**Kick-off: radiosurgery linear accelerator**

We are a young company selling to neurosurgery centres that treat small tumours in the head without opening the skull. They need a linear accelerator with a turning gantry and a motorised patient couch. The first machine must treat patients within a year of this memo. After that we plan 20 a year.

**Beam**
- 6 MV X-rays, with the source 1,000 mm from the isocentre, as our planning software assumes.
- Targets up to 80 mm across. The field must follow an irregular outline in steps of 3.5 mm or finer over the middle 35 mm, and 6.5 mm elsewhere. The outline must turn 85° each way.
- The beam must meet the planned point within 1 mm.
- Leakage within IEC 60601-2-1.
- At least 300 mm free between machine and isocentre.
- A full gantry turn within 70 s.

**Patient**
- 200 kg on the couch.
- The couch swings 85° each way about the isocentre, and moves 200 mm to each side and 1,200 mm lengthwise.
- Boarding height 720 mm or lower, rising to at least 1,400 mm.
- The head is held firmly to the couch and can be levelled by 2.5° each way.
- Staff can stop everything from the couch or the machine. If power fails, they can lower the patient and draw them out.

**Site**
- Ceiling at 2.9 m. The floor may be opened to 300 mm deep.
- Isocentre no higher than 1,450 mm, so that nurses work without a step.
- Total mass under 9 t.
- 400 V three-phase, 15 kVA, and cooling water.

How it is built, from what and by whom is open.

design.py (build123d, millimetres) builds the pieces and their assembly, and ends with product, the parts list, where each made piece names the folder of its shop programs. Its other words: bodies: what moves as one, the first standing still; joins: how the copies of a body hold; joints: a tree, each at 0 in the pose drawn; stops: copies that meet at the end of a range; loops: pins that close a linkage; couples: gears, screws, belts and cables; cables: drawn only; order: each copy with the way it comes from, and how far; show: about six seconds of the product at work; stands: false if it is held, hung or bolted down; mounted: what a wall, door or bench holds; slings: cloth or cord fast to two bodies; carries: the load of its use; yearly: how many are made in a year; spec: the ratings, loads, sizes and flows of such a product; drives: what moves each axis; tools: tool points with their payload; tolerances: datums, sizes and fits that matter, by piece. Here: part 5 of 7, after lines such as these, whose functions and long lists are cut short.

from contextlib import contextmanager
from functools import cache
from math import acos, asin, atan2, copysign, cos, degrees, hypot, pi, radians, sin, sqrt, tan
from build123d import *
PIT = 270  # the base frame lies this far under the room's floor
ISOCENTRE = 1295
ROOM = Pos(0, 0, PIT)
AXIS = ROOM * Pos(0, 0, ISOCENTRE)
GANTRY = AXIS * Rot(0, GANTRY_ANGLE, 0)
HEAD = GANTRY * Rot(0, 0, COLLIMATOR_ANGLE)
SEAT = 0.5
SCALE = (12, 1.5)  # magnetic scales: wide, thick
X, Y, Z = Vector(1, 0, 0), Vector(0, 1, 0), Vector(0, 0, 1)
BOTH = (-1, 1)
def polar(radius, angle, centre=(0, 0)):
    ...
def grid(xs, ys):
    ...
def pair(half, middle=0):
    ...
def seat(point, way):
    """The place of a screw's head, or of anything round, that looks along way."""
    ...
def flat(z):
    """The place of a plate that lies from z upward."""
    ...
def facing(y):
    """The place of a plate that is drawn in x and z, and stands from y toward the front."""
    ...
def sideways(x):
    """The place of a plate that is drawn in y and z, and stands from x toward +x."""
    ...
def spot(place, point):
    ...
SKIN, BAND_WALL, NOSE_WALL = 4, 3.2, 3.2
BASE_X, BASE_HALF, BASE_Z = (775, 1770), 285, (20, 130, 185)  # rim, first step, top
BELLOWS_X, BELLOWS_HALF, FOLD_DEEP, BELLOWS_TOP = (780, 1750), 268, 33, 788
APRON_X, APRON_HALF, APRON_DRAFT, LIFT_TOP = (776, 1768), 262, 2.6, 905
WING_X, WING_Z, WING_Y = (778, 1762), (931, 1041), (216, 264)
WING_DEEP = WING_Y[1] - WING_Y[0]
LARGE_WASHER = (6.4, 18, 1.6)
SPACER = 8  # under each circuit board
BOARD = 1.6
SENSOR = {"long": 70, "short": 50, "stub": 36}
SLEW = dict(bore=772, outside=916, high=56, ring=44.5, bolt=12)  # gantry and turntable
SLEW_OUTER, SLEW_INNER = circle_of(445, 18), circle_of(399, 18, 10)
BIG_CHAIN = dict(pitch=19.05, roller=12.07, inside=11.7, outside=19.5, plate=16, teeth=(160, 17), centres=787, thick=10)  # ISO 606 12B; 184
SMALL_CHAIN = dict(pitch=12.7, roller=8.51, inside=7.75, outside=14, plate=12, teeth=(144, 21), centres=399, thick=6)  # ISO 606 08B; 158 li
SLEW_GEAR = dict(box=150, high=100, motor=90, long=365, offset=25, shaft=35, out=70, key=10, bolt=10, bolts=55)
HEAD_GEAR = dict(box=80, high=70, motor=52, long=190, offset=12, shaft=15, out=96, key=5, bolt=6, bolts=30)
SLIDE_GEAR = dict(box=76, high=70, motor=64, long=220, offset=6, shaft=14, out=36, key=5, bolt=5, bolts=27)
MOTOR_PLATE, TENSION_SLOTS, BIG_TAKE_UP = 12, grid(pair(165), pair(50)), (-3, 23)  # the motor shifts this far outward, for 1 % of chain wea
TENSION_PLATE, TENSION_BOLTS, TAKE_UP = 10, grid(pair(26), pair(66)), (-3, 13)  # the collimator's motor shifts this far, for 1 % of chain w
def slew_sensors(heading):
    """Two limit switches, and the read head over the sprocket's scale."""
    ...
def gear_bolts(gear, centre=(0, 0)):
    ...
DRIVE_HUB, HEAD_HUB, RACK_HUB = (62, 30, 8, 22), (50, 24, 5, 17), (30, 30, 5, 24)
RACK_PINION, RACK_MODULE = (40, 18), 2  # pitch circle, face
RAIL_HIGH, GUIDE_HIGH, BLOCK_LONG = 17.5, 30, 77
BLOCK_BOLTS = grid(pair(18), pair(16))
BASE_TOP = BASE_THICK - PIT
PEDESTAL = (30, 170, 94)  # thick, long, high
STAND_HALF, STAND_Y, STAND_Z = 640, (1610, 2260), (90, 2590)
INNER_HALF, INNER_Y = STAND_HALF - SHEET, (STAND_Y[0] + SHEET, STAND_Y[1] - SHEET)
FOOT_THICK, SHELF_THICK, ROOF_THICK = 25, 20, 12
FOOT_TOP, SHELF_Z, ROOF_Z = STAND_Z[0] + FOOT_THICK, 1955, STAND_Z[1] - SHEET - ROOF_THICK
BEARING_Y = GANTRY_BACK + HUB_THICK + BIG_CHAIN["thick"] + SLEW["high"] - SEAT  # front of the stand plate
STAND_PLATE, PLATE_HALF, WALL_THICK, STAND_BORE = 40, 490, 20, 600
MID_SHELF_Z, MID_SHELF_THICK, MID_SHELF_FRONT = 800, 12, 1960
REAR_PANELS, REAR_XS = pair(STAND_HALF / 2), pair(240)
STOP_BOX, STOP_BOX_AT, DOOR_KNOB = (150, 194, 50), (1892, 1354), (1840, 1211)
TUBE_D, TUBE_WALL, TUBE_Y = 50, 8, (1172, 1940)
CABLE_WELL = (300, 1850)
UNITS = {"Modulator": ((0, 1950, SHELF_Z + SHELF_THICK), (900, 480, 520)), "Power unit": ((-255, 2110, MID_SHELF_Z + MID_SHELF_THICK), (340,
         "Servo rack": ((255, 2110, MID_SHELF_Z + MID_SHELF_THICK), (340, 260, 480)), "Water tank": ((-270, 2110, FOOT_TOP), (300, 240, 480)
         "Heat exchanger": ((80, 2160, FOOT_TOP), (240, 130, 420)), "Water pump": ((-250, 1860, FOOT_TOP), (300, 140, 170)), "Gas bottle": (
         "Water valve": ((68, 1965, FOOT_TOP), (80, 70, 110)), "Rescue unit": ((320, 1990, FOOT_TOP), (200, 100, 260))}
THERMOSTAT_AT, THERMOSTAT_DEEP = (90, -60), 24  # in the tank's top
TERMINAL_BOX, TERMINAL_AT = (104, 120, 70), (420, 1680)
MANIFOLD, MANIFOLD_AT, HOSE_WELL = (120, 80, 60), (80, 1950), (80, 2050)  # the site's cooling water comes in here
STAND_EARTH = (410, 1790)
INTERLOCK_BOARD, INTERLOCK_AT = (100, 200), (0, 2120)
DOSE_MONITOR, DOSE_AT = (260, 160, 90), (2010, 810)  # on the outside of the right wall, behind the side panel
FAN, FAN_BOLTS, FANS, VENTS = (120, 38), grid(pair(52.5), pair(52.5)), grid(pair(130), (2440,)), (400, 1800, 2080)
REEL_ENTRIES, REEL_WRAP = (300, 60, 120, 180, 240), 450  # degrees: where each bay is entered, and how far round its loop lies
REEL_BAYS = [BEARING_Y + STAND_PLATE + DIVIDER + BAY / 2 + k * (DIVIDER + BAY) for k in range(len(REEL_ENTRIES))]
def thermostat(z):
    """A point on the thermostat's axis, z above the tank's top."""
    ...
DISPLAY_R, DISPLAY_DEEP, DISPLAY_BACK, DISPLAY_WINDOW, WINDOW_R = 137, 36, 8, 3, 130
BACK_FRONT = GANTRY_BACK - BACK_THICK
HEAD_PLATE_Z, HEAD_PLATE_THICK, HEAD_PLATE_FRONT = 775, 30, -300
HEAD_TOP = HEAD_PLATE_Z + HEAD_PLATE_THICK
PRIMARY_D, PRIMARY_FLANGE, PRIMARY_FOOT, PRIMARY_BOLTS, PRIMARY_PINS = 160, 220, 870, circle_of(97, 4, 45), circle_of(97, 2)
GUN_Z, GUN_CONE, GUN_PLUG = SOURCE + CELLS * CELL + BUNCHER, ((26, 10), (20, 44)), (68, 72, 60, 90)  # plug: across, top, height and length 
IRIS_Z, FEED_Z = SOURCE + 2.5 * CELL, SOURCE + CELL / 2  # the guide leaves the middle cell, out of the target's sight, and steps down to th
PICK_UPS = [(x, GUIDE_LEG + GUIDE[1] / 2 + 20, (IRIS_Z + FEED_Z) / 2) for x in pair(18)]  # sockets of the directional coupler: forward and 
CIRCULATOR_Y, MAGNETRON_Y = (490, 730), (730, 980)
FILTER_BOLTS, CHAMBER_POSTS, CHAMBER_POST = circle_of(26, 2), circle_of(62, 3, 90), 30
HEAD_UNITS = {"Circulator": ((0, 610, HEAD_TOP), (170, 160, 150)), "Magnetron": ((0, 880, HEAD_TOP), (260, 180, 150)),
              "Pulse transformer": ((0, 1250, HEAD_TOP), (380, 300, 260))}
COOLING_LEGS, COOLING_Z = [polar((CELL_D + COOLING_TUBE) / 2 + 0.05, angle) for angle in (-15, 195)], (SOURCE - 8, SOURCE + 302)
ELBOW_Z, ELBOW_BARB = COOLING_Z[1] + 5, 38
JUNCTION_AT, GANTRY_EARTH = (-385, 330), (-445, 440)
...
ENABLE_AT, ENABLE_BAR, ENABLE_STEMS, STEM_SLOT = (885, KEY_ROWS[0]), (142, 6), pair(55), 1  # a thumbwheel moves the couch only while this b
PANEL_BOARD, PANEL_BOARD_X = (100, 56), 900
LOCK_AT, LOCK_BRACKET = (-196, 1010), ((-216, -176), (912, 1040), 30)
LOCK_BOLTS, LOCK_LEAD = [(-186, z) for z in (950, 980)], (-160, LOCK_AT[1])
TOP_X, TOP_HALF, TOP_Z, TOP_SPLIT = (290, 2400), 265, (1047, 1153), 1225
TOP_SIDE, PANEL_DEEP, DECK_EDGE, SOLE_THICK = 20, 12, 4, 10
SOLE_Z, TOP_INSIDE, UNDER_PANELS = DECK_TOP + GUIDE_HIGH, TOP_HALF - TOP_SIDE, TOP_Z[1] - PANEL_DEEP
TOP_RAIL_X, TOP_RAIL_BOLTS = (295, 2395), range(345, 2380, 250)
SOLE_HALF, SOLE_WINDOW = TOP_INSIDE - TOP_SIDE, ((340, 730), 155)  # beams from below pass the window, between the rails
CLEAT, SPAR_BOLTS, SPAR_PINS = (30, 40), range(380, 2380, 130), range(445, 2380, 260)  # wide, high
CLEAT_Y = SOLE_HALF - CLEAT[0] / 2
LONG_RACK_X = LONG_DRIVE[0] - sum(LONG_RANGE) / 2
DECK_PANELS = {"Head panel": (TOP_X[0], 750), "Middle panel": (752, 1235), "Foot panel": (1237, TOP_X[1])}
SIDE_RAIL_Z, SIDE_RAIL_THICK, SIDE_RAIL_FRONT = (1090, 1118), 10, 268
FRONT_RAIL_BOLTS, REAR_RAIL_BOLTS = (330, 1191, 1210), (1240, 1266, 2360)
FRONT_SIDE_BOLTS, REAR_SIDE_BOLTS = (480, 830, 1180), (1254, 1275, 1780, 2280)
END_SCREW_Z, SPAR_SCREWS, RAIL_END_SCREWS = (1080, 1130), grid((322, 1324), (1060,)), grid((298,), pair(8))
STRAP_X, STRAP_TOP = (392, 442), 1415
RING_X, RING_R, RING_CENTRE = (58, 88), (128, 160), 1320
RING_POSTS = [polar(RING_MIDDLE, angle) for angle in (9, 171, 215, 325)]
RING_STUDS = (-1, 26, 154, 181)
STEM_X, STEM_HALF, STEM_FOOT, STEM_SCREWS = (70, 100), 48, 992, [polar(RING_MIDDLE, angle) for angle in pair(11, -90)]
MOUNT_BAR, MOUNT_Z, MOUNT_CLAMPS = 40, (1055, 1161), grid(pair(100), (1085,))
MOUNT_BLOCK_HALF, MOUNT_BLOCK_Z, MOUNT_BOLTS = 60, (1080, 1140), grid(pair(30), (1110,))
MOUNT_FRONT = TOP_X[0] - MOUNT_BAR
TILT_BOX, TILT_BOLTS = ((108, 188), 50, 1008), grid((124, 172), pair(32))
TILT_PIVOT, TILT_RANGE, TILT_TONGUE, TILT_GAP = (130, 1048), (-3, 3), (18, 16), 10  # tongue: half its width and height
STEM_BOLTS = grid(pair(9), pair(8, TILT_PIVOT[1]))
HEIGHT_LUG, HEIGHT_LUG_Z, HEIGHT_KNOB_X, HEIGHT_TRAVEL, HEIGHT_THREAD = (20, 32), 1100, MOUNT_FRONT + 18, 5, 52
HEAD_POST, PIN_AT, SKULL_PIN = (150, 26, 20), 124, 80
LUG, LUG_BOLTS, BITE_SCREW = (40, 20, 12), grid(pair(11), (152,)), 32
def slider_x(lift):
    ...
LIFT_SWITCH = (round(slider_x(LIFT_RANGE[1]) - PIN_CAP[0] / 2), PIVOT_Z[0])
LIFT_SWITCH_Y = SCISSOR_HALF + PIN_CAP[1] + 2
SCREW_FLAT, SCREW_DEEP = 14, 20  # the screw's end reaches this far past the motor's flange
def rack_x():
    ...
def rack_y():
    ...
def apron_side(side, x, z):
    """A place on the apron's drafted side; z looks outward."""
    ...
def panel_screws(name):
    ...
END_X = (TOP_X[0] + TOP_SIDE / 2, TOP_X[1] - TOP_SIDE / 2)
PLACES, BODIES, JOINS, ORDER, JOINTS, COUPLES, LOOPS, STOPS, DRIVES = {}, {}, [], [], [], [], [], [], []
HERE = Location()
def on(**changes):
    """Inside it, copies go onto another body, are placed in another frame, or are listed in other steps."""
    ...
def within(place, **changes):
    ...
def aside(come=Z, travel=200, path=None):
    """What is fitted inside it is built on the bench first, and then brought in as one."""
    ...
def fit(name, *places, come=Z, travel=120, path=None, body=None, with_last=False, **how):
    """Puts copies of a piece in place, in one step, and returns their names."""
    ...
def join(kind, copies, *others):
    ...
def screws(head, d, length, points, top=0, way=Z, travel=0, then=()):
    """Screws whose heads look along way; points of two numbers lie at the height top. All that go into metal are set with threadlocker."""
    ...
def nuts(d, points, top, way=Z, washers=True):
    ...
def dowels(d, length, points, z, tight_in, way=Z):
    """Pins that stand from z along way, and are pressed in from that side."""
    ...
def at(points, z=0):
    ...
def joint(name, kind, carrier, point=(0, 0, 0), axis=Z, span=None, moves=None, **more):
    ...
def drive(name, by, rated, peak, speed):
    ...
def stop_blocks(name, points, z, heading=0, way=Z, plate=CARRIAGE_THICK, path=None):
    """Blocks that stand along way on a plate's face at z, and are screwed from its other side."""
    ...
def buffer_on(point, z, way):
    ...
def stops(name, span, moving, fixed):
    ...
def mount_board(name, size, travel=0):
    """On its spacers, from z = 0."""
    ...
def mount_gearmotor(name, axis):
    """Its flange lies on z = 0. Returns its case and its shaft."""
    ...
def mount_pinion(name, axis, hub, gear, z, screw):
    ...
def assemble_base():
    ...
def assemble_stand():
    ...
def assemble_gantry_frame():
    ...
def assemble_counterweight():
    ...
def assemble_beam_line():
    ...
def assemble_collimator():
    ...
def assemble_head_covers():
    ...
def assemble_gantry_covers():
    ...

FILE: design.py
def assemble_turntable():
    fit("Ring spacer", flat(TABLE_Z - RING_SPACER))
    with aside(Z, 300):
        floor = fit("Tub floor", flat(TUB_Z))
        front = join("weld", fit("Tub front", sideways(TUB_X[0])), floor)
        bracket = join("weld", fit("Lift bracket", flat(PIVOT_Z[0]) * sideways(BRACKET_X)), floor)
        join("weld", fit("Gusset", facing(GUSSET_Y + GUSSET_THICK), facing(-GUSSET_Y)), floor, bracket)
        for side in BOTH:
            join("weld", fit("Tub side", facing(side * (TUB_HALF + TUB_SIDE / 2) + TUB_SIDE / 2), come=side * Y), floor, front)
        cheeks = join("weld", fit("Cheek", facing(CHEEK_Y[1]), facing(-CHEEK_Y[0]), come=-X, travel=200), floor, front)
        join("weld", fit("Neck plate", flat(NECK_Z[0])), cheeks, front)
        for side, cheek in zip((1, -1), cheeks):
            join("weld", fit("Haunch", Pos(0, side * CHEEK_Y[1], TUB_Z + HAUNCH_THICK / 2) * Rot(90 - 90 * side, 0, 0) * flat(-HAUNCH_THICK / 2), come=side * Y), [cheek], floor, front)
        join("weld", fit("Turntable plate", flat(TABLE_Z), come=-Z), cheeks)
        for point in STOP_POSTS:
            post = join("weld", fit("Stop post", Pos(*point, TUB_FLOOR)), floor)
            join("weld", fit("Stop head", Pos(*point, STOP_HEAD_TOP - STOP_HEAD)), post)
        for side in BOTH:
            screws("Button", 5, 10, [(x, side * CHEEK_Y[1], z) for x, z in CHEEK_PLUGS], way=side * Y)
        join("press", fit("Screw bush", flat(PIVOT_Z[0]) * sideways(BRACKET_X + BRACKET_THICK - SCREW_BUSH[1]), come=X, travel=40), bracket)
        fit("Lift rail", *[Pos(0, y, TUB_FLOOR) for y in LIFT_RAIL_Y])
        fit("Lift block", *[Pos(slider_x(0), y, TUB_FLOOR) for y in LIFT_RAIL_Y], body="lower slider", with_last=True)
        screws("Cap", 6, 30, grid(LIFT_RAIL_BOLTS, LIFT_RAIL_Y), TUB_Z, -Z)
    screws("Cap", 12, 100, SLEW_INNER, TABLE_TOP)
    with within(Pos(*LAMP_AT, TABLE_TOP)):
        fit("Well lamp", HERE)
        screws("Cap", 6, 16, WELL_LAMP_BOLTS, 4)
    fit("Disc spacer", *at(DISC_SCREWS, TABLE_TOP))
    with aside(Z, 240):
        fit("Floor disc", flat(DISC_Z))
        fit("Disc rim", *[flat(DISC_Z - DISC_RIM[2]) * Rot(0, 0, turn) for turn in DISC_RIM_TURNS], come=-Z)
        screws("Sunk", 5, 16, DISC_RIM_SCREWS, DISC_Z + DISC_THICK)
    screws("Button", 6, 30, DISC_SCREWS, DISC_Z + DISC_THICK)
    fit("End switch", seat((LIFT_SWITCH[0], LIFT_SWITCH_Y, LIFT_SWITCH[1]), Y), come=Y, travel=70)
    fit("End switch", *[seat((x + STOP_SWITCH_X, y, STOP_HEAD_TOP + LIFT_BUFFER[1] - 6), -Z) for x, y in STOP_POSTS], travel=60)
    stops("lift", LIFT_RANGE[:1], ["Lift plate-1"], fit("Lift buffer", *at(STOP_POSTS, STOP_HEAD_TOP), travel=20))
    with within(Pos(*WIRE_SENSOR_AT, TUB_FLOOR)):
        past_stop = [130 * Z, -70 * X, 400 * Z]
        fit("Wire sensor", HERE, path=past_stop)
        screws("Cap", 5, 16, WIRE_SENSOR_BOLTS, 4, then=past_stop)
    screws("Cap", 6, 12, [TUB_EARTH], TUB_FLOOR)


def assemble_scissor():
    rear, low = slider_x(0), PIVOT_Z[0]
    middle, slope = (PIVOT_X + rear) / 2, degrees(asin(STAGE / ARM))
    beam = lambda x, z: flat(z) * sideways(x - BEAM_LONG / 2)
    across = lambda x, y, z: [seat((x, side * y, z), side * Y) for side in BOTH]
    sides = lambda face: [(side, facing(side * (face - ARM_THICK / 2) + ARM_THICK / 2)) for side in BOTH]
    leaning = lambda z, angle: Pos(middle, 0, z) * Rot(0, -angle, 0)

    def inner_arms(body, z, angle):
        """A welded pair, with its bearings."""
        with on(body=body), aside(Z, 60), within(leaning(z, angle)):
            tube = fit("Torque tube", Pos(TORQUE_TUBE_AT, 0, 0) * facing(INNER_ARMS - ARM_THICK))
            arms = [join("weld", fit("Inner arm", place, come=side * Y), tube) for side, place in sides(INNER_ARMS)]
            for arm, (side, place) in zip(arms, sides(INNER_ARMS)):
                join("press", fit("Pivot bush", *[place * Pos(x, 0) for x in (-ARM / 2, 0, ARM / 2)], come=side * Y, travel=30), arm)

    def outer_arms(body, z, angle):
        for side, place in sides(SCISSOR_HALF):
            with on(body=body), aside(side * Y, 60), within(leaning(z, angle)):
                arm = fit("Outer arm", place)
                join("press", fit("Pivot bush", place * Pos(-ARM / 2, 0), come=side * Y, travel=30), arm)

    def caps(x, y, z):
        for side, place in zip(BOTH, across(x, y, z)):
            fit("Pin cap", place, come=side * Y, travel=20)
            screws("Sunk", 8, 25, [(x, side * (y + PIN_CAP[1]), z)], way=side * Y)

    def closes(first, second, x, z):
        LOOPS.append({"between": [first, second], "at": spot(ROOM, (x, 0, z)), "axis": [0, 1, 0]})

    def stubs(body, x, z, half):
        """Two pins in a beam, on which a pair of arms turns."""
        end = half + PIVOT_SHIM + THRUST + ARM_THICK + 2 * PLAY
        with on(body=body):
            fit("Thrust washer", *across(x, half + PIVOT_SHIM, z), come=X, travel=70)
            fit("Pivot shim", *across(x, half, z), come=X, travel=70)
            for side, place in zip(BOTH, across(x, end - STUB, z)):
                fit("Stub pin", place, come=side * Y, travel=STUB + 5)
            screws("Set", 8, 20, [(x + PIN_D / 2 - 0.02 + 20, y, z) for y in pair(half - STUB_DEEP / 2)], way=X)
            caps(x, end, z)

    def axle(body, frame, eye):
        """It is held in an eye of both outer arms, and the inner arms turn on it."""
        x, way, _ = AXLE_LOCKS[eye]
        with on(body=body), within(frame):
            fit("Thrust washer", *across(x, INNER_ARMS + PLAY, 0), come=Z, travel=90)
            fit("Axle", seat((x, -AXLE_HALF, 0), Y), come=Y, travel=2 * AXLE_HALF + 5)
            for side, place in zip(BOTH, across(x, SCISSOR_HALF, 0)):
                fit("Pivot shim", place, come=side * Y, travel=20)
            caps(x, AXLE_HALF, 0)
            out = Vector(way.X, 0, way.Y)
            screws("Set", 8, 16, [Vector(x, y, 0) + out * (PIN_D / 2 - 0.02 + 16) for y in pair(SCISSOR_HALF - ARM_THICK / 2)], way=out, travel=30)

    with within(flat(low) * sideways(BRACKET_X) * Rot(0, 180, 0)):
        fit("Thrust bearing", flat(-POCKET[1]), come=Y)
        fit("Thrust bearing cage", flat(THRUST_BEARING[2] - POCKET[1]), body="lift screw", with_last=True)
        motor = fit("Lift motor", HERE, come=Y) + fit("Lift motor hub", HERE, body="lift screw", with_last=True)
        screws("Cap", 8, 45, LIFT_MOTOR_BOLTS, -MOTOR_GRIP, -Z, travel=80)
    lower, upper = (low + STAGE / 2, 180 - slope), (low + 1.5 * STAGE, -slope)
    with aside(Z, 200):
        fit("Foot beam", beam(PIVOT_X, low))
        inner_arms("lower inner arms", low + STAGE / 2, slope)
        stubs("turntable", PIVOT_X, low, NARROW_BEAM)
        outer_arms("lower outer arms", *lower)
        axle("lower outer arms", leaning(*lower), 0)
        fit("Lower slider", beam(rear, low), come=X, body="lower slider")
        stubs("lower slider", rear, low, WIDE_BEAM)
        outer_arms("upper outer arms", *upper)
        axle("upper outer arms", leaning(*upper), 1)
        inner_arms("upper inner arms", low + 1.5 * STAGE, 180 + slope)
        axle("lower outer arms", leaning(*lower), 1)
        axle("upper outer arms", leaning(*upper), 0)
        fit("Head beam", beam(PIVOT_X, PIVOT_Z[1]) * Rot(0, 0, 180), body="lift")
        stubs("lift", PIVOT_X, PIVOT_Z[1], WIDE_BEAM)
        fit("Upper slider", beam(rear, PIVOT_Z[1]), body="upper slider")
        stubs("upper slider", rear, PIVOT_Z[1], NARROW_BEAM)
    closes("lower slider", "lower outer arms", rear, low)
    closes("upper inner arms", "upper outer arms", middle, low + 1.5 * STAGE)
    closes("lift", "upper outer arms", PIVOT_X, PIVOT_Z[1])
    closes("upper slider", "upper inner arms", rear, PIVOT_Z[1])
    screws("Cap", 16, 100, [(PIVOT_X, y) for x, y in BEAM_BOLTS], low + BEAM_TOP, travel=200, then=[-300 * X])
    block_bolts = [(rear + x, rail + y) for rail in LIFT_RAIL_Y for x, y in BLOCK_BOLTS]
    with on(body="lower slider"):
        screws("Cap", 5, 50, block_bolts, low + WEB / 2)
        with within(flat(low) * sideways(rear + BEAM_LONG / 2)):
            nut = fit("Ball nut", HERE, travel=530)
            screw = fit("Ball screw", flat(BRACKET_X - rear - BEAM_LONG / 2), body="lift screw", with_last=True)
            screws("Cap", 8, 30, BALL_NUT_BOLTS, BALL_NUT[2])
    with on(body="lift screw"):
        screws("Set", 6, 12, [(BRACKET_X + HUB_OUT - 7, 0, low + SCREW_FLAT + 12)], travel=86, then=[400 * Y])
    hanging = lambda x, y: Pos(x, y, LIFT_PLATE_Z) * Rot(180, 0, 0)
    fit("Lift rail", *[hanging(0, y) for y in LIFT_RAIL_Y], body="lift")
    with on(body="upper slider"):
        fit("Lift block", *[hanging(rear, y) for y in LIFT_RAIL_Y], with_last=True)
        screws("Cap", 5, 50, block_bolts, PIVOT_Z[1] - WEB / 2, -Z)
    joint("lift", "slide", "turntable", (middle, 0, LIFT_PLATE_Z), Z, LIFT_RANGE)
    joint("lower slider", "slide", "turntable", (rear, 0, TUB_FLOOR + RAIL_HIGH), X)
    joint("upper slider", "slide", "lift", (rear, 0, LIFT_PLATE_Z - RAIL_HIGH), X)
    joint("lift screw", "hinge", "turntable", (BRACKET_X, 0, low), X)
    for name, carrier, x, z in (("lower inner arms", "turntable", PIVOT_X, low), ("lower outer arms", "lower inner arms", middle, low + STAGE / 2),
                                ("upper outer arms", "lower inner arms", rear, low + STAGE), ("upper inner arms", "lower outer arms", PIVOT_X, low + STAGE)):
        joint(name, "hinge", carrier, (x, 0, z), Y)
    COUPLES.append({"follows": "lift screw", "drive": "lower slider", "ratio": -360 / BALL_LEAD, "between": screw + nut, "unit": True})
    drive("lift", motor, 6800, 9000, 38)  # its force at the bottom, and its speed at working height; at the top it makes 15 mm/s


def assemble_lift_table():
    with aside(Z, 900):
        base = fit("Base cover", HERE)
        with within(REAR_SOCKET):
            fit("Pendant socket", HERE)
            screws("Button", 4, 12, SOCKET_BOLTS, 3)
            nuts(4, SOCKET_BOLTS, -SKIN, -Z, False)
    screws("Button", 5, 16, BASE_COVER_SCREWS, BASE_Z[2])
    bellows = join("glue", fit("Bellows", HERE, travel=740), base)  # both its frames hold by hook-and-loop tape, and come off for service
    with on(body="lift"):
        with aside(Z, 140):
            apron = join("glue", fit("Apron", HERE), bellows)
            join("glue", fit("Apron post", *at(APRON_POSTS, BELLOWS_TOP + SKIN)), apron)
            for side in BOTH:
                for x in LATCH_XS:
                    with within(apron_side(side, x, LATCH_Z)):
                        fit("Apron latch", HERE)
                        screws("Button", 4, 12, LATCH_BOLTS, 2)
                        nuts(4, LATCH_BOLTS, -SKIN, -Z, False)
                with within(apron_side(side, *APRON_STUD)):
                    fit("Large washer", HERE, travel=10)
                    screws("Button", 6, 12, [(0, 0)], LARGE_WASHER[2])
                    nuts(6, [(0, 0)], -SKIN, -Z, False)
        with aside(Z):
            fit("Lift plate", flat(LIFT_PLATE_Z))
            fit("Slide channel", *at(grid(SLIDE_X, (0,)), LIFT_TOP))
            fit("Slide runner", *at(grid(SLIDE_X, (0,)), LIFT_TOP), body="lateral", with_last=True)
            screws("Cap", 6, 22, grid(SLIDE_X, FIXED_SLIDE_BOLTS), LIFT_PLATE_Z, -Z)
            fit("Lateral rack", Pos(rack_x(), 0, LIFT_TOP) * Rot(0, 0, 90))
            screws("Cap", 6, 25, grid((rack_x(),), LATERAL_RACK_BOLTS), LIFT_PLATE_Z, -Z)
            join("glue", fit("Lateral scale", Pos(*LATERAL_READER, LIFT_TOP) * Rot(0, 0, 90)), ["Lift plate-1"])
            stop_blocks("Stop block", LATERAL_STOPS, LIFT_TOP, 90, plate=LIFT_PLATE_THICK)
            screws("Cap", 6, 12, [WIRE_AT], LIFT_PLATE_Z, -Z)
        screws("Cap", 16, 40, [(PIVOT_X, y) for x, y in BEAM_BOLTS], LIFT_TOP)
        screws("Cap", 6, 25, grid(LIFT_RAIL_BOLTS, LIFT_RAIL_Y), LIFT_TOP)
        screws("Cap", 6, 30, APRON_POSTS, LIFT_TOP)
        screws("Cap", 6, 12, LATERAL_DOGS, LIFT_TOP)


def mount_slide_drive(axis, rack_copy, sense):
    """The gearmotor's flange lies on z = 0, on a carriage plate."""
    with aside(Z, 50):
        motor = mount_gearmotor("Slide motor", axis)
        wheel = mount_pinion("Rack pinion", axis, RACK_HUB, SLIDE_GEAR, -SLIDE_GEAR["out"], 6)
    screws("Sunk", 5, 25, gear_bolts(SLIDE_GEAR), -CARRIAGE_THICK, -Z)
    COUPLES.append({"follows": axis + " pinion", "drive": axis, "ratio": round(sense * 360 / (pi * RACK_PINION[0]), 4), "between": wheel + [rack_copy], "unit": True})
    return motor


def assemble_carriage():
    joint("lateral", "slide", "lift", (SLIDE_X[0], 0, LIFT_TOP + SLIDE[2] / 2), Y, LATERAL_RANGE)
    with on(body="lift"):
        fixed = [buffer_on(point, LIFT_TOP, -side * Y)[0] for point, side in zip(LATERAL_STOPS, BOTH)]
    with aside(Z):
        fit("Carriage floor", flat(CARRIAGE_Z))
        fit("Side beam", *[facing(side * BEAM_Y + SIDE_BEAM / 2) for side in BOTH])
        screws("Sunk", 8, 30, grid(FLOOR_SCREW_X, pair(BEAM_Y)), CARRIAGE_Z, -Z)
        with within(Pos(*LATERAL_DRIVE, CARRIAGE_FLOOR) * Rot(0, 0, -90)):
            drive("lateral", mount_slide_drive("lateral", "Lateral rack-1", 1), 500, 1200, 40)
        with within(Pos(*LATERAL_DRIVE, CARRIAGE_Z - GUARD_THICK)):
            fit("Pinion guard", HERE, come=-Z)
            screws("Sunk", 5, 30, GUARD_SCREWS, 0, -Z)
        fit("End switch", *at(LATERAL_SWITCHES, LIFT_TOP + SWITCH_GAP), travel=40)
        screws("Cap", 6, 12, [CARRIAGE_EARTH], CARRIAGE_FLOOR)
        fit("Short read head", Pos(*LATERAL_READER, LIFT_TOP + SCALE[1] + 0.5), travel=40)
        stops("lateral", LATERAL_RANGE, stop_blocks("Stop block", LATERAL_STRIKERS, CARRIAGE_Z, 90, -Z), fixed)
    screws("Cap", 6, 25, grid(SLIDE_X, MOVING_SLIDE_BOLTS), CARRIAGE_FLOOR)
    for side in BOTH:
        outward = Pos(0, side * CARRIAGE_HALF, WING_MIDDLE) * Rot(-90 * side, 0, 0)
        upright = lambda out, thick: flat(WING_MIDDLE) * facing(side * (out + thick / 2) + thick / 2)
        on_face = lambda points, out: [seat((x, side * out, WING_MIDDLE + z), side * Y) for x, z in points]
        plate_face, bezel_face = WING_Y[1] + PANEL_THICK, WING_Y[1] + PANEL_THICK + BEZEL_THICK
        with within(outward * Pos(PANEL_BOARD_X, 0)):
            mount_board("Panel board", PANEL_BOARD)
        with aside(side * Y):
            wing = fit("Wing", outward)
            join("glue", fit("Wing post", *[outward * Pos(x, 0) for x in WING_POSTS], come=-side * Y), wing)
            plate = fit("Control plate", upright(WING_Y[1], PANEL_THICK), come=side * Y)
            with within(outward * flat(WING_DEEP + PANEL_THICK)):  # they snap in by barbs of their own, which aren't drawn
                join("clamp", fit("Thumbwheel", *[Pos(x, -side * y) for x, y in WHEELS]), plate)
                join("clamp", fit("Panel key", *[Pos(x, -side * y) for x, y in KEYS]), plate)
                join("clamp", fit("Enable bar", Pos(ENABLE_AT[0], -side * ENABLE_AT[1])), plate)
            fit("Control bezel", upright(plate_face, BEZEL_THICK), come=side * Y)
            with within(outward):
                screws("Button", 4, 25, PANEL_SCREWS, bezel_face - CARRIAGE_HALF)
                nuts(4, PANEL_SCREWS, WING_DEEP - SKIN, -Z, False)
            fit("Stop button", *on_face([STOP_AT], plate_face), come=side * Y)
            fit("Stop nut", *on_face([STOP_AT], WING_Y[1] - 5), come=-side * Y, travel=40)
        screws("Cap", 6, 35, [(x, side * (CARRIAGE_HALF - SIDE_BEAM), WING_MIDDLE) for x in WING_POSTS], way=-side * Y)
    with aside(Z):
        fit("Carriage deck", flat(DECK_Z))
        with within(Pos(*LONG_DRIVE, DECK_Z) * Rot(0, 180, 0) * Rot(0, 0, 90)):
            drive("longitudinal", mount_slide_drive("longitudinal", "Long rack-1", 1), 500, 1200, 80)
        fit("End switch", *[seat((x, y, SOLE_Z - SWITCH_GAP), -Z) for x, y in LONG_SWITCHES], travel=40)
        fit("Read head", seat((*LONG_READER, SOLE_Z - SCALE[1] - 0.5), -Z), travel=60)
        stop_blocks("Stop block", [DECK_STOP], DECK_TOP)
        fit("Top block", *[Pos(x, y, SOLE_Z) * Rot(180, 0, 0) for x, y in TOP_BLOCKS])
        screws("Cap", 5, 22, [(x + dx, y + dy) for x, y in TOP_BLOCKS for dx, dy in BLOCK_BOLTS], DECK_Z, -Z)
    screws("Sunk", 8, 30, grid(DECK_SCREW_X, pair(BEAM_Y)), DECK_TOP)
    for place in (sideways(CARRIAGE_X[0] - CARRIAGE_END), Pos(TAIL_END + CARRIAGE_END, 0) * Rot(0, 0, 180) * sideways(0)):
        with within(place):
            fit("Carriage end", HERE, come=-Z)
            screws("Sunk", 6, 22, CARRIAGE_END_SCREWS, 0, -Z)
    with within(sideways(CARRIAGE_X[0] - CARRIAGE_END - LOCK_BRACKET[2])):
        fit("Lock bracket", HERE, come=-Z)
        screws("Cap", 6, 40, LOCK_BOLTS, 0, -Z)
        fit("Lock knob", seat((*LOCK_AT, 0), -Z), come=-Z, travel=30)


def assemble_top():
    joint("longitudinal", "slide", "lateral", (*TOP_BLOCKS[0], SOLE_Z - RAIL_HIGH), X, LONG_RANGE)
    sole_top, rails = SOLE_Z + SOLE_THICK, pair(TOP_BLOCKS[1][1])
    outside = lambda side, points, out=0: [(x, side * (TOP_HALF + out), z) for x, z in points]
    with on(body="lateral"):
        fixed = [buffer_on(DECK_STOP, DECK_TOP, -side * X)[0] for side in BOTH]
    with aside(X, 1200):
        fit("Top sole", flat(SOLE_Z))
        fit("Top rail", *[Pos(0, y, SOLE_Z) * Rot(180, 0, 0) for y in rails], come=-Z)
        fit("Long rack", Pos(LONG_RACK_X, rack_y(), SOLE_Z) * Rot(180, 0, 0), come=-Z)
        screws("Cap", 6, 20, grid(TOP_RAIL_BOLTS, rails) + [(LONG_RACK_X + x, rack_y()) for x in LONG_RACK_BOLTS], sole_top)
        screws("Cap", 6, 10, LONG_DOGS, SOLE_Z, -Z)
        join("glue", fit("Long scale", Pos(*LONG_READER, SOLE_Z - SCALE[1]), come=-Z), ["Top sole-1"])
        moving = stop_blocks("Top stop", TOP_STOPS[:1], SOLE_Z, way=-Z, plate=SOLE_THICK)
        fit("Cleat", *at(grid((0,), pair(CLEAT_Y)), sole_top))
        screws("Cap", 8, 30, grid(TOP_RAIL_BOLTS, pair(CLEAT_Y)), SOLE_Z, -Z)
        for side in BOTH:
            spar = fit("Spar", facing(side * (TOP_INSIDE - TOP_SIDE / 2) + TOP_SIDE / 2), come=side * Y)
            for name, bolts in (("Front side", FRONT_SIDE_BOLTS), ("Rear side", REAR_SIDE_BOLTS)):
                fit(name, facing(side * (TOP_HALF - TOP_SIDE / 2) + TOP_SIDE / 2), come=side * Y)
                screws("Button", 5, 50, outside(side, grid(bolts, (SOLE_Z + SOLE_THICK / 2,))), way=side * Y)
            screws("Button", 5, 30, outside(side, SPAR_SCREWS), way=side * Y)
            screws("Cap", 8, 65, [(x, side * (SOLE_HALF - CLEAT[0]), sum(SIDE_RAIL_Z) / 2) for x in SPAR_BOLTS], way=-side * Y)
            dowels(10, 50, [(x, side * TOP_INSIDE, sum(SIDE_RAIL_Z) / 2) for x in SPAR_PINS], 0, spar, -side * Y)
    stops("longitudinal", LONG_RANGE, moving + stop_blocks("Top stop", TOP_STOPS[1:], SOLE_Z, way=-Z, plate=SOLE_THICK, path=[-Z, -130 * X, -100 * Z]), fixed)
    for x, come in zip(END_X, (-X, X)):
        fit("Top end", sideways(x - TOP_SIDE / 2), come=come)
    fit("Height lug", Plane((TOP_X[0], 0, HEIGHT_LUG_Z), x_dir=-Y, z_dir=-X).location, come=-X)
    screws("Cap", 8, 30, [(TOP_X[0] + TOP_SIDE, 0, HEIGHT_LUG_Z)], way=X)
    for side in BOTH:
        screws("Button", 5, 30, outside(side, grid(END_X, END_SCREW_Z)), way=side * Y)
        with within(Pos(0, side * TOP_HALF, sum(SIDE_RAIL_Z) / 2) * Rot(-90 * side, 0, 0)):
            for name, bolts in (("Front side rail", FRONT_RAIL_BOLTS), ("Rear side rail", REAR_RAIL_BOLTS)):
                fit(name, HERE)
                screws("Sunk", 6, 25, grid(bolts, (0,)), SIDE_RAIL_THICK)
            screws("Button", 4, 25, RAIL_END_SCREWS, SIDE_RAIL_THICK)
    for name in DECK_PANELS:
        fit(name, flat(UNDER_PANELS))
        screws("Sunk", 5, 20, panel_screws(name), TOP_Z[1])
    join("glue", fit("Strap", Pos(STRAP_X[0], 0), travel=100), ["Front side rail-1", "Front side rail-2"])  # it holds by hook-and-loop tape


def assemble_head_mount():
    thick = RING_X[1] - RING_X[0]
    with aside(-X):
        fit("Mount bar", sideways(MOUNT_FRONT))
        fit("Mount block", sideways(STEM_X[1] + TILT_GAP), come=-X)
        screws("Sunk", 8, 60, [(TOP_X[0], y, z) for y, z in MOUNT_BOLTS], way=X)
        gear = fit("Tilt gear", HERE, come=-Z) + fit("Tilt gear tongue", HERE, body="ring tilt", with_last=True)
        screws("Cap", 6, 65, TILT_BOLTS, TILT_BOX[2] + 22, -Z)
    fit("Height knob", seat((HEIGHT_KNOB_X, 0, MOUNT_Z[0]), -Z), come=-Z, travel=HEIGHT_THREAD + 5)
    joint("ring tilt", "hinge", "longitudinal", (TILT_PIVOT[0], 0, TILT_PIVOT[1]), Y, TILT_RANGE, holds_by=gear)
    fit("Clamp lever", *[Plane((MOUNT_FRONT, y, z), x_dir=-Y, z_dir=-X).location for y, z in MOUNT_CLAMPS], come=-X, travel=70)
    with within(sideways(RING_X[0]), body="ring tilt"):
        with aside(-Z):
            fit("Ring stem", flat(STEM_X[0] - RING_X[0]))
            with within(Pos(0, RING_CENTRE)):
                fit("Head ring", HERE, come=-Z)
                screws("Cap", 6, 25, STEM_SCREWS, STEM_X[1] - RING_X[0])
                for angle in RING_STUDS:
                    screws("Button", 8, 10, [(*polar(RING_R[1], angle), thick / 2)], way=Vector(polar(1, angle)))
                for x, y in RING_POSTS:
                    with within(Pos(x, y) * Rot(0, 0, degrees(atan2(y, x))) * Rot(180, 0, 0)):
                        fit("Head post", HERE)
                        screws("Cap", 8, 45, [(0, 0)], -thick, -Z)
                        fit("Skull pin", seat((HEAD_POST[2] / 2, 0, PIN_AT), X), come=X, travel=SKULL_PIN + 5)
                fit("Bite lug", flat(thick))
                screws("Cap", 4, 50, LUG_BOLTS, thick + LUG[0])
                under_lug = LUG_BOLTS[0][1] - LUG[2] / 2
                fit("Bite bar", Plane((6, under_lug, thick), x_dir=Z, z_dir=-X).location)
                fit("Thumb screw", seat((0, under_lug + LUG[2], thick + BITE_SCREW), Y), come=Y, travel=30)
        screws("Cap", 6, 45, STEM_BOLTS, STEM_X[0] - RING_X[0], -Z)


assemble_base()
assemble_stand()
with on(body="turntable"):
    assemble_turntable()
with on(body="gantry", frame=GANTRY):
    with aside(-Y, 600):
        assemble_gantry_frame()
        assemble_collimator()
        assemble_beam_line()
        assemble_head_covers()
        assemble_counterweight()  # so that it is balanced when it is hung
    with within(facing(BACK_FRONT)):
        screws("Cap", 12, 180, SLEW_INNER, travel=660, then=[1200 * X])
    assemble_gantry_covers()
with on(body="turntable"):
    assemble_scissor()
    assemble_lift_table()
with on(body="lateral"):
    assemble_carriage()
with on(body="longitudinal"):
    assemble_top()
    assemble_head_mount()

# ---------------------------------------------------------------- cables and hoses
CABLES, EARTH = [], "#7aa828 plastic"

# Where the plugs sit on each board, from its middle.
INTERLOCK_PLUGS = {"supply": (-30, -90), "contactors": (-10, -90), "feedback": (10, -90), "console": (30, -90),
                   "left stop": (-30, -20), "right stop": (-10, -20), "couch stops": (10, -20), "room stops": (30, -20),
                   "door": (-36, 20), "water": (-18, 20), "gas": (0, 20), "dose 1": (18, 20), "dose 2": (36, 20), "heat": (-36, 50), "field": (36, 50), "modulator": (0, 90)}
PLUG_MOUTH = 6  # the interlock board's leads begin this far above it, over the plugs' pins
DISPLAY_PLUG = (0, -44)
JAW_PLUGS = {"supply": (0, -31), "X1": (-27, 31), "X2": (-9, 31), "Y1": (9, 31), "Y2": (27, 31), "A": (-38, -8), "B": (-38, 10), "lamp": (38, -8), "sensors": (38, 14)}
LEAF_PLUGS, LEAF_SUPPLY, CAMERA_PLUG = [(72 - 12 * (k // 2), 26 - 12 * (k % 2)) for k in range(len(BANK))], (-60, -30), (-16, -30)
PANEL_PLUGS = {"bus": (-28, -20), "next": (-10, -20), "stop": (8, -20), "switches": (26, -20), "wheels": (-18, 20), "keys": (18, 20)}


def run(body, frame, *points):
    return [(body, Vector(spot(frame, p))) for p in points]


def cable(d, *runs, finish="black rubber"):
    """A cable along straight runs, with each corner rounded."""
    stops = [stop for some in runs for stop in some]
    legs = [b - a for (_, a), (_, b) in zip(stops, stops[1:])]
    through = [(*stops[0], legs[0])]
    for k, (body, corner) in enumerate(stops[1:-1]):
        before, after = legs[k], legs[k + 1]
        reach = min(5 * d, before.length * (0.9 if k == 0 else 0.48), after.length * (0.9 if k == len(legs) - 2 else 0.48))
        through += [(body, corner - before.normalized() * reach, before), (body, corner + after.normalized() * reach, after)]
    through.append((*stops[-1], legs[-1]))
    CABLES.append({"d": d, "finish": finish, "through": [[body, [round(c, 2) for c in point], [round(c, 4) for c in way.normalized()]] for body, point, way in through]})


def unit_face(name, x, z):
    """A point on the front of a unit in the stand, and one clear of the shelf before it."""
    place, size = UNITS[name]
    return (place[0] + x, place[1] - size[1] / 2, place[2] + z), (place[0] + x, 1900, place[2] + z)


def into_pit(lane, z):
    """From the servo rack, through the stand's foot, along its front and down to the pit's floor."""
    x, y = CABLE_WELL[0] + lane, CABLE_WELL[1]
    face, _ = unit_face("Servo rack", x - UNITS["Servo rack"][0][0], 60)
    return [face, (x, y, face[2]), (x, y, 40), (x, 1665 + lane, 40), (lane, 1665 + lane, 20), (lane, 1665 + lane, -120), (lane, 1400, z)]


def dose_lead(y):
    """From the top of the dose monitor, through the wall's window, into the stand."""
    x, top = PLATE_HALF + DOSE_MONITOR[2] / 2, DOSE_AT[1] + DOSE_MONITOR[1] / 2
    return [(x, y, top), (x, y, 1040), (448, y, 1040)]


def wire_interlocks(stand, shelf, rear):
    def plug(name, z):
        x, y = (a + b for a, b in zip(INTERLOCK_AT, INTERLOCK_PLUGS[name]))
        return [(x, y, shelf + SPACER + BOARD + PLUG_MOUTH), (x, y, z)]

    for name, z, x in (("supply", 880, -85), ("contactors", 900, -85), ("feedback", 920, -85), ("couch stops", 880, 85), ("field", 900, 85)):
        start, above = plug(name, z)
        cable(5, stand(start, above, (x, start[1], z)))
    for side, name in zip(BOTH, ("left stop", "right stop")):
        start, above = plug(name, 1100)
        cable(5, stand(start, above, (start[0], 1920, 1100), (side * 560, 1920, 1100), (side * 560, *STOP_BOX_AT), (side * STAND_HALF, *STOP_BOX_AT)))
    for k, name in enumerate(("console", "room stops", "door")):  # on from the terminal box
        start, above = plug(name, 1020 + 20 * k)
        x, y = 40 + 8 * k, 1860 + 8 * k
        cable(5, stand(start, above, (x, 1945, above[2]), (x, 1945, 330), (262, y, 330), (262, y, 62), (TERMINAL_AT[0] - 8 * k, y, 62), (TERMINAL_AT[0] - 8 * k, rear, 62)))
    for name, z, x, switch in (("water", 940, -20, (20, 2160, FOOT_TOP + 410)), ("gas", 960, 0, (350, 2102, FOOT_TOP + 540))):
        start, above = plug(name, z)
        cable(4, stand(start, above, (x, 1950, z), (x, 1950, 700), (switch[0], 2060, 700), (*switch[:2], 700) if name == "water" else (switch[0], 2060, switch[2]), switch))
    start, above = plug("heat", 980)
    cable(4, stand(start, above, (-60, 1950, above[2]), (-60, 1950, 700), thermostat(105), thermostat(SENSOR["short"] - THERMOSTAT_DEEP)))
    for k, name in enumerate(("dose 1", "dose 2")):
        start, above = plug(name, 1330 + 15 * k)
        y = 2060 + 40 * k
        cable(5, stand(*dose_lead(y), (448, y, above[2]), (start[0], y, above[2]), above, start))
    cable(5, stand(*plug("modulator", 1900), (0, 2150, 1920), (0, 2150, SHELF_Z + SHELF_THICK)))
    cable(5, stand(*dose_lead(2120), (448, 2120, 1800), (300, 2120, 1880), (300, 2120, SHELF_Z + SHELF_THICK)))  # the second channel's own line to the modulator
    cable(5, stand(*dose_lead(2020), (425, 2020, 1040)))  # its supply, and its counts for the console


def wire_stand():
    stand = lambda *points: run("stand", ROOM, *points)
    shelf, rear = MID_SHELF_Z + MID_SHELF_THICK, TERMINAL_AT[1] + TERMINAL_BOX[1] / 2
    mains, clear = unit_face("Power unit", 100, 90)
    cable(16, stand((TERMINAL_AT[0] - 20, rear, 50), (TERMINAL_AT[0] - 20, 1890, 40), (CABLE_WELL[0], 1890, 20), (CABLE_WELL[0], 1890, 760), (mains[0], 1890, 760), (mains[0], 1890, mains[2]), mains))
    cable(14, stand((-255, 2110, shelf + 700), (-255, 2110, SHELF_Z + SHELF_THICK)))
    cable(12, stand((-85, 2050, 1200), (85, 2050, 1200)))
    cable(8, stand(*unit_face("Power unit", -100, 60), (-355, 1860, 760), (-355, 1860, FOOT_TOP + 145)))
    cable(10, stand(*unit_face("Servo rack", -100, 60), (155, 1900, 260), (SLEW_GEAR["offset"], 1900, 260), (SLEW_GEAR["offset"], BEARING_Y + 95, 260)))
    motor_z = BASE_TOP + PEDESTAL[2] + MOTOR_PLATE + SLEW_GEAR["high"] / 2
    cable(10, stand(*into_pit(44, motor_z)[:5], (44, 1709, motor_z), (SLEW_GEAR["offset"], 1400, motor_z), (SLEW_GEAR["offset"], BIG_CHAIN["centres"] + SLEW_GEAR["long"], motor_z)))
    for k, (x, z) in enumerate(slew_sensors(180)):
        (face, _), y = unit_face("Servo rack", 100 + 15 * k, 410), 1902 + 5 * k
        cable(4, stand(face, (face[0], y, face[2]), (face[0], y, ISOCENTRE + z), (x, y, ISOCENTRE + z), (x, BEARING_Y + SEAT - SLEW["high"] + 2 + SENSOR["long"], ISOCENTRE + z)))
    low, tail = BASE_TOP + 7, BASE_TOP - SEAT + SLEW["high"] - 2 - SENSOR["stub"]
    for lane, (x, y) in zip((-17, -22, -12), slew_sensors(0)):
        inward = lambda by: (*polar(hypot(x, y) - by, degrees(atan2(y, x))), low)
        cable(3, stand(*into_pit(lane, BASE_TOP - 4), (lane, 260, BASE_TOP - 4), (lane, 220, low), inward(90), inward(0), (x, y, tail)))
    cable(6, stand((TERMINAL_AT[0] + 20, rear, 50), (TERMINAL_AT[0] + 20, 1810, 50), (CABLE_WELL[0] + 45, 1810, 50), (CABLE_WELL[0] + 45, 1810, 170), (*STAND_EARTH, 170), (*STAND_EARTH, FOOT_TOP + 6)), finish=EARTH)
    wire_interlocks(stand, shelf, rear)
    for k, x in enumerate(panel + fan for panel in REAR_PANELS for fan, _ in FANS):  # behind the modulator, through the top shelf's window
        y, lane = INNER_Y[1] - FAN[1] / 2, -200 - 10 * k
        cable(4, stand((x, y, FANS[0][1] - FAN[0] / 2), (x, y, 2200 + 10 * k), (lane, y, 2200 + 10 * k), (lane, 2195, 2020), (lane, 2195, shelf + 700)))
    front = TUBE_Y[0] - DISPLAY_BACK
    cable(4, stand((85, 2020, ISOCENTRE - 30), (0, 2020, ISOCENTRE - 30), (0, 1985, ISOCENTRE), (0, front - 4, ISOCENTRE), (DISPLAY_PLUG[0], front - 4, ISOCENTRE + DISPLAY_PLUG[1] + 10),
                   (DISPLAY_PLUG[0], front - SPACER, ISOCENTRE + DISPLAY_PLUG[1])))
    cable(16, stand((-40, 2160, 220), (-120, 2160, 220)), finish="grey rubber")
    cable(16, stand((-170, 1990, 195), (-170, 1960, 195), (-20, 1960, 195), (-20, 1860, 195), (-100, 1860, 195)), finish="grey rubber")
    (valve_x, valve_y, _), (_, valve_deep, valve_high) = UNITS["Water valve"]
    for x, z, y in zip(pair(12, HOSE_WELL[0]), (155, 460), (valve_y + valve_deep / 2, 2100)):  # the site's water: in to the valve, and out of the heat exchanger
        cable(20, stand((x, MANIFOLD_AT[1] + MANIFOLD[1] / 2, 55), (x, HOSE_WELL[1], 55), (x, HOSE_WELL[1], z), (x, y, z)), finish="grey rubber")
    cable(20, stand((valve_x, valve_y + valve_deep / 2, 200), (valve_x, 2100, 200)), finish="grey rubber")
    cable(2, stand((valve_x, valve_y, FOOT_TOP + valve_high), (valve_x, valve_y, 250), (-190, valve_y, 250), (-190, 1990, 250)), finish="copper")  # capillary to the bulb at the tank's outlet
    charge, _ = unit_face("Power unit", 140, 40)
    cable(6, stand(charge, (charge[0], 1945, charge[2]), (charge[0], 1945, 780), (charge[0], 1985, 780), (240, 1985, 780), (240, 1985, FOOT_TOP + UNITS["Rescue unit"][1][2])))


def wind_up(bay, *start, beside=0):
    """From a unit in the stand, a turn and a quarter round its bay of the reel, and forward through the drum.
    Each loop is 2050 long; wound tight at the far end of the gantry's travel it needs 1650."""
    y, entry = REEL_BAYS[bay] + beside, REEL_ENTRIES[bay]
    ring = lambda r, back, y=y: (polar(r, entry - back)[0], y, polar(r, entry - back)[1])
    loop = [ring(300, back) for back in range(30, 271, 30)] + [ring(300 - 30 * k, 270 + 30 * k) for k in range(1, 6)]
    mouth, inside = spot(flat(ISOCENTRE), ring(350, 0)), 52 + 2 * beside
    return (run("stand", ROOM, *start, (mouth[0], start[-1][1], mouth[2])) + run("stand", AXIS, ring(350, 0), *loop)
            + run("gantry", AXIS, ring(140, REEL_WRAP), ring(inside, REEL_WRAP), ring(inside, REEL_WRAP, BACK_FRONT - 80)))


def wire_gantry():
    gantry, head = lambda *points: run("gantry", GANTRY, *points), lambda *points: run("collimator", HEAD, *points)
    (left, port_y), (right, _) = CABLE_PORTS
    rise = lambda x, y, top: [(x, y, 330), (x, y, top)]
    tank = HEAD_UNITS["Pulse transformer"][1][0] / 2
    box_x, box_z = JUNCTION_AT[0] + TERMINAL_BOX[0] / 2, HEAD_TOP + 45
    cable(18, wind_up(1, (90, 1915, SHELF_Z + SHELF_THICK), (90, 1915, 1720)), gantry(*rise(left + 20, port_y, 950), (-tank, port_y, 950)), finish="#a02020 plastic")
    cable(12, wind_up(0, *unit_face("Servo rack", 45, 300), beside=-4), gantry(*rise(left - 20, port_y, box_z), (JUNCTION_AT[0], 1150, box_z), (JUNCTION_AT[0], JUNCTION_AT[1] + TERMINAL_BOX[1] / 2, box_z)))
    load_end = LOAD_BOLTS[0][0] + 240
    cable(6, wind_up(0, (*STAND_EARTH, FOOT_TOP + 6), (*STAND_EARTH, 400), (STAND_EARTH[0], 1790, 900), beside=7),
          gantry(*rise(left - 20, port_y + 25, 890), (GANTRY_EARTH[0], 1150, 890), (*GANTRY_EARTH, 890), (*GANTRY_EARTH, HEAD_TOP + 6)), finish=EARTH)
    # The water runs from the pump through the tube, the load and the magnetron, and back through the heat exchanger to the tank.
    def onto_tube(leg, y, z):
        return [(leg[0], y, z), (leg[0], y, ELBOW_Z), (leg[0], leg[1] + ELBOW_BARB, ELBOW_Z)]
    cable(16, wind_up(3, (-145, 1860, FOOT_TOP + 170), (-145, 1860, 620), (-145, 1920, 760)),
          gantry(*rise(right + 20, port_y, FEED_Z), (400, 1100, FEED_Z), (400, 305, FEED_Z), *onto_tube(COOLING_LEGS[0], 305, 1170)), finish="grey rubber")
    cable(16, gantry((load_end, 610, FEED_Z), (365, 610, FEED_Z), (365, 400, 1060), (250, 350, 1075), (80, 335, 1180), *onto_tube(COOLING_LEGS[1], 315, 1180)), finish="grey rubber")
    cable(12, gantry((250, 642, FEED_Z), (250, 860, FEED_Z), (130, 860, FEED_Z)), finish="grey rubber")
    cable(16, wind_up(4, (80, 2160, FOOT_TOP + 410), (80, 2160, 680), (80, 1920, 680)), gantry(*rise(right - 20, port_y, 940), (right - 20, 900, 940), (130, 900, 940)), finish="grey rubber")
    cable(6, wind_up(2, (350, 2130, FOOT_TOP + 560), (350, 2130, 740), (350, 1925, 740), (-243, 1925, 740), beside=7), gantry(*rise(left, port_y - 30, FEED_Z), (left, 610, FEED_Z), (-LOAD_BOLTS[0][0], 610, FEED_Z)), finish="white plastic")
    cable(16, gantry((0, 1050, FEED_Z), (0, MAGNETRON_Y[1], FEED_Z)), finish="#a02020 plastic")
    outlet = GUN_Z + GUN_PLUG[2]
    cable(16, gantry((-tank, 1150, 1000), (-290, 1150, 1000), (-290, 350, 1000), (-120, 350, 1215), (0, 350, 1225), (0, 350, outlet), (0, GUN_PLUG[3], outlet)), finish="#a02020 plastic")
    control = lambda dx, dy, z: [(FREQUENCY_AT[0] + dx, FREQUENCY_AT[1] + dy, height) for height in (z, HEAD_TOP + FREQUENCY_CONTROL[2])]
    for k, (x, y, z) in enumerate(PICK_UPS):  # a matched pair of coaxial leads
        cable(5, gantry((x, y, z), (x, 385 - 12 * k, z), (200, 385 - 12 * k, z - 30), *control(-30, -20 * k, 960)))
    tuner = (-HEAD_UNITS["Magnetron"][1][0] / 2 - TUNER_DRIVE[1], HEAD_UNITS["Magnetron"][0][1], HEAD_TOP + TUNER_HIGH)
    cable(5, gantry(tuner, (-255, *tuner[1:]), (-255, 512, tuner[2]), (FREQUENCY_AT[0], 512, tuner[2]), *control(0, 40, tuner[2])))
    cable(5, gantry((*JUNCTION_AT, HEAD_TOP + TERMINAL_BOX[2]), (*JUNCTION_AT, 925), (JUNCTION_AT[0], 500, 925), (FREQUENCY_AT[0] + 30, 500, 925), *control(30, 40, 925)))
    motor = (-HEAD_GEAR["long"], SMALL_CHAIN["centres"] + HEAD_GEAR["offset"], HEAD_TOP + TENSION_PLATE + HEAD_GEAR["high"] / 2)
    cable(6, gantry((box_x, 375, motor[2]), (-270, 375, motor[2]), (-250, *motor[1:]), motor))
    for k, (x, y) in enumerate(HEAD_SENSORS):
        z, angle = HEAD_TOP + 54 - 8 * k, degrees(atan2(y, x))
        ring = [(*polar(290, a), z) for a in (range(150, int(angle), -30) if angle < 150 else (150,))]
        cable(4, gantry((box_x, 280, z), (-290, 270, z), *ring, (x, y, z), (x, y, HEAD_SENSOR_Z[k] + SENSOR["long"])))
    duct = lambda lane, r, z: spot(Rot(0, 0, HEAD_DUCT), (r, lane, z))
    in_duct = HEAD_PLATE_Z + HEAD_PLATE_THICK / 2
    cable(9, wind_up(2, *dose_lead(1920), (400, 1920, 1700), (-172, 1920, 1700), beside=-4),  # a screened pair for each chamber, and their bias
          gantry(*rise(left + 5, port_y + 30, 870), (-305, 1150, 870), (-305, 450, 870), duct(-9, 330, 870), duct(-9, 330, in_duct), duct(-9, 50, in_duct),
                 duct(-9, 50, PRIMARY_FOOT - CHAMBER_POST - CHAMBER_THICK)))
    plug = lambda name, z=WALL_FOOT + SPACER + BOARD: (JAW_BOARD_AT[0] + JAW_PLUGS[name][0], JAW_BOARD_AT[1] + JAW_PLUGS[name][1], z)
    top = TOP_PLATE_Z + TOP_PLATE_THICK
    corner = polar(230, 225)
    bight = lambda r, *angles: [(*polar(r, angle), top + 30) for angle in angles]  # it rolls along inside the bearing as the collimator turns
    cable(7, gantry((box_x, 300, box_z), duct(8, 330, box_z), duct(8, 330, in_duct), duct(8, 164, in_duct), duct(8, 164, top + 30), *bight(166, 90, 58)),
          head(*bight(112, 76, 115, 150, 185), (*TOP_PORT, top + 30), (*TOP_PORT, 660), (*corner, 660), plug("supply", 630), plug("supply")))
    between, knob, port = sum(JAW_LEVELS) / 2, spot(LIGHT, LAMP_AXIS)[:2], (ROUND_PORTS[1][0] + 7, ROUND_PORTS[1][1] + 7)
    cable(3, head(plug("lamp"), plug("lamp", 590), (*port, 590), (*port, 474), (-100, -176, 474), (knob[0], -176, 474), (*knob, 474), (*knob, top + LAMP_FOOT)))  # it unplugs at the knob
    round_to = lambda angle, radius: [(*polar(radius, a), between) for a in range(200, angle, 25 if angle > 200 else -25)[1:]]
    for name, angle, level in (("X1", 180, 0), ("X2", 0, 0), ("Y1", 270, 1), ("Y2", 90, 1)):
        end = JAW_BOX + JAW_WALL + 114
        cable(4, head(plug(name), plug(name, between), *round_to(angle, 262), (*polar(end + 24, angle), between), (*polar(end + 24, angle), JAW_LEVELS[level]), (*polar(end, angle), JAW_LEVELS[level])))
    tail, last = JAW_BOX + JAW_WALL + JAW_SENSOR[1], [plug("sensors"), plug("sensors", 605), (*polar(245, 200), 605)]
    for angle, level, side in ((180, 0, 1), (90, 1, -1), (0, 0, 1), (-90, 1, -1)):  # the bus runs from one jaw's sensor to the next
        z = JAW_LEVELS[level] + side * JAW_SENSOR_Y
        into = [(*polar(tail + 18, angle), z), (*polar(tail, angle), z)]
        cable(3, head(*last, *into))
        last = [*reversed(into), *[(*polar(245, angle - turn), z) for turn in (20, 45, 70)]]
    for (bank, hand), turn, port in zip(HANDS.items(), (0, 180), ROUND_PORTS):
        frame, face = HEAD * Rot(0, 0, turn), ROUND_PLATE_Z - SPACER - BOARD
        on_board = lambda point, z: (-point[0], LEAF_BOARD_Y + point[1], z)
        cable(5, head(plug(bank), plug(bank, between), *round_to(56 + turn, 250), (*port, between), (*port, face - 32)), run("collimator", frame, on_board(LEAF_SUPPLY, face - 32), on_board(LEAF_SUPPLY, face)))
        back = MOTOR_PLATE_Y + LEAF_PLATE_THICK + LEAF_MOTOR[1]
        lens_side = (-CAMERA_PLUG[0], CAMERA_Y + CAMERA[0] / 2, face - 4)
        cable(3, run("collimator", frame, lens_side, (lens_side[0], 166, lens_side[2]), (lens_side[0], 166, face - 24), on_board(CAMERA_PLUG, face - 24), on_board(CAMERA_PLUG, face)))
        for (kind, lean, x, row), socket_ in zip(leaf_places(hand), LEAF_PLUGS[::hand]):
            y = back + 28 - row / 3
            cable(1.2, run("collimator", frame, (x, back, LEAF_Z + row), (x, y, LEAF_Z + row), (x, y, LEAF_Z + 42), on_board(socket_, face - 18), on_board(socket_, face)), finish="grey plastic")


def to_tub(lane):
    """From the pit, once round inside the turntable's bearing, into the tub."""
    under, y, floor = DISC_Z - 7, TUB_PORT + lane, TUB_FLOOR + 10
    *spiral, eye = [(*polar(260 - 20 * step, 90 - 45 * step, (lane, 0)), TABLE_Z - 11 - 1.1 * lane) for step in range(9)]
    return (run("stand", ROOM, (*spiral[0][:2], 7 - PIT), *spiral)
            + run("turntable", ROOM, eye, (*eye[:2], under), (200, lane, under), (450, lane, under), (510, y, under), (590, y, under), (590, y, floor), (940, y, floor)))


def from_rack(lane):
    return run("stand", ROOM, *into_pit(lane, 7 - PIT)) + to_tub(lane)


def through_rescue(d, lane, x):
    """Lays a cable from the servo rack to the rescue unit's changeover, and gives its way on from there into the tub."""
    (_, middle, foot), (_, deep, high) = UNITS["Rescue unit"]
    face, _ = unit_face("Servo rack", x - UNITS["Servo rack"][0][0], 60)
    front, z, well = middle - deep / 2, foot + high / 2 + lane, (CABLE_WELL[0] + lane, CABLE_WELL[1] - 18)
    cable(d, run("stand", ROOM, face, (x, front + 10, face[2]), (x, front + 10, foot + high)))
    return run("stand", ROOM, (x, front, z), (x, well[1], z), (*well, z), (*well, 40), *into_pit(lane, 7 - PIT)[3:]) + to_tub(lane)


def up_scissor(lane):
    """Along two arms, through the lift plate, round a loop and up into the carriage."""
    slope, y, gap = STAGE / (slider_x(0) - PIVOT_X), 130 + lane, LIFT_TOP + SLIDE[2] / 2
    lower = lambda x: (x, y, PIVOT_Z[0] + 56 + (x - PIVOT_X) * slope)
    upper = lambda x: (x, y, PIVOT_Z[1] + 56 - (x - PIVOT_X) * slope)
    out, back = LIFT_PORT[0] + lane, CARRIAGE_PORT[0] - lane
    return (run("turntable", ROOM, (945, y, PIVOT_Z[0])) + run("lower inner arms", ROOM, lower(1000), lower(1470)) + run("upper outer arms", ROOM, upper(1470), upper(1060))
            + run("lift", ROOM, (out, -30, 830), (out, -30, gap), (out, 210 - lane, gap)) + run("lateral", ROOM, (back, 210 - lane, gap), (back, -30, gap), (back, -30, WING_MIDDLE + lane)))
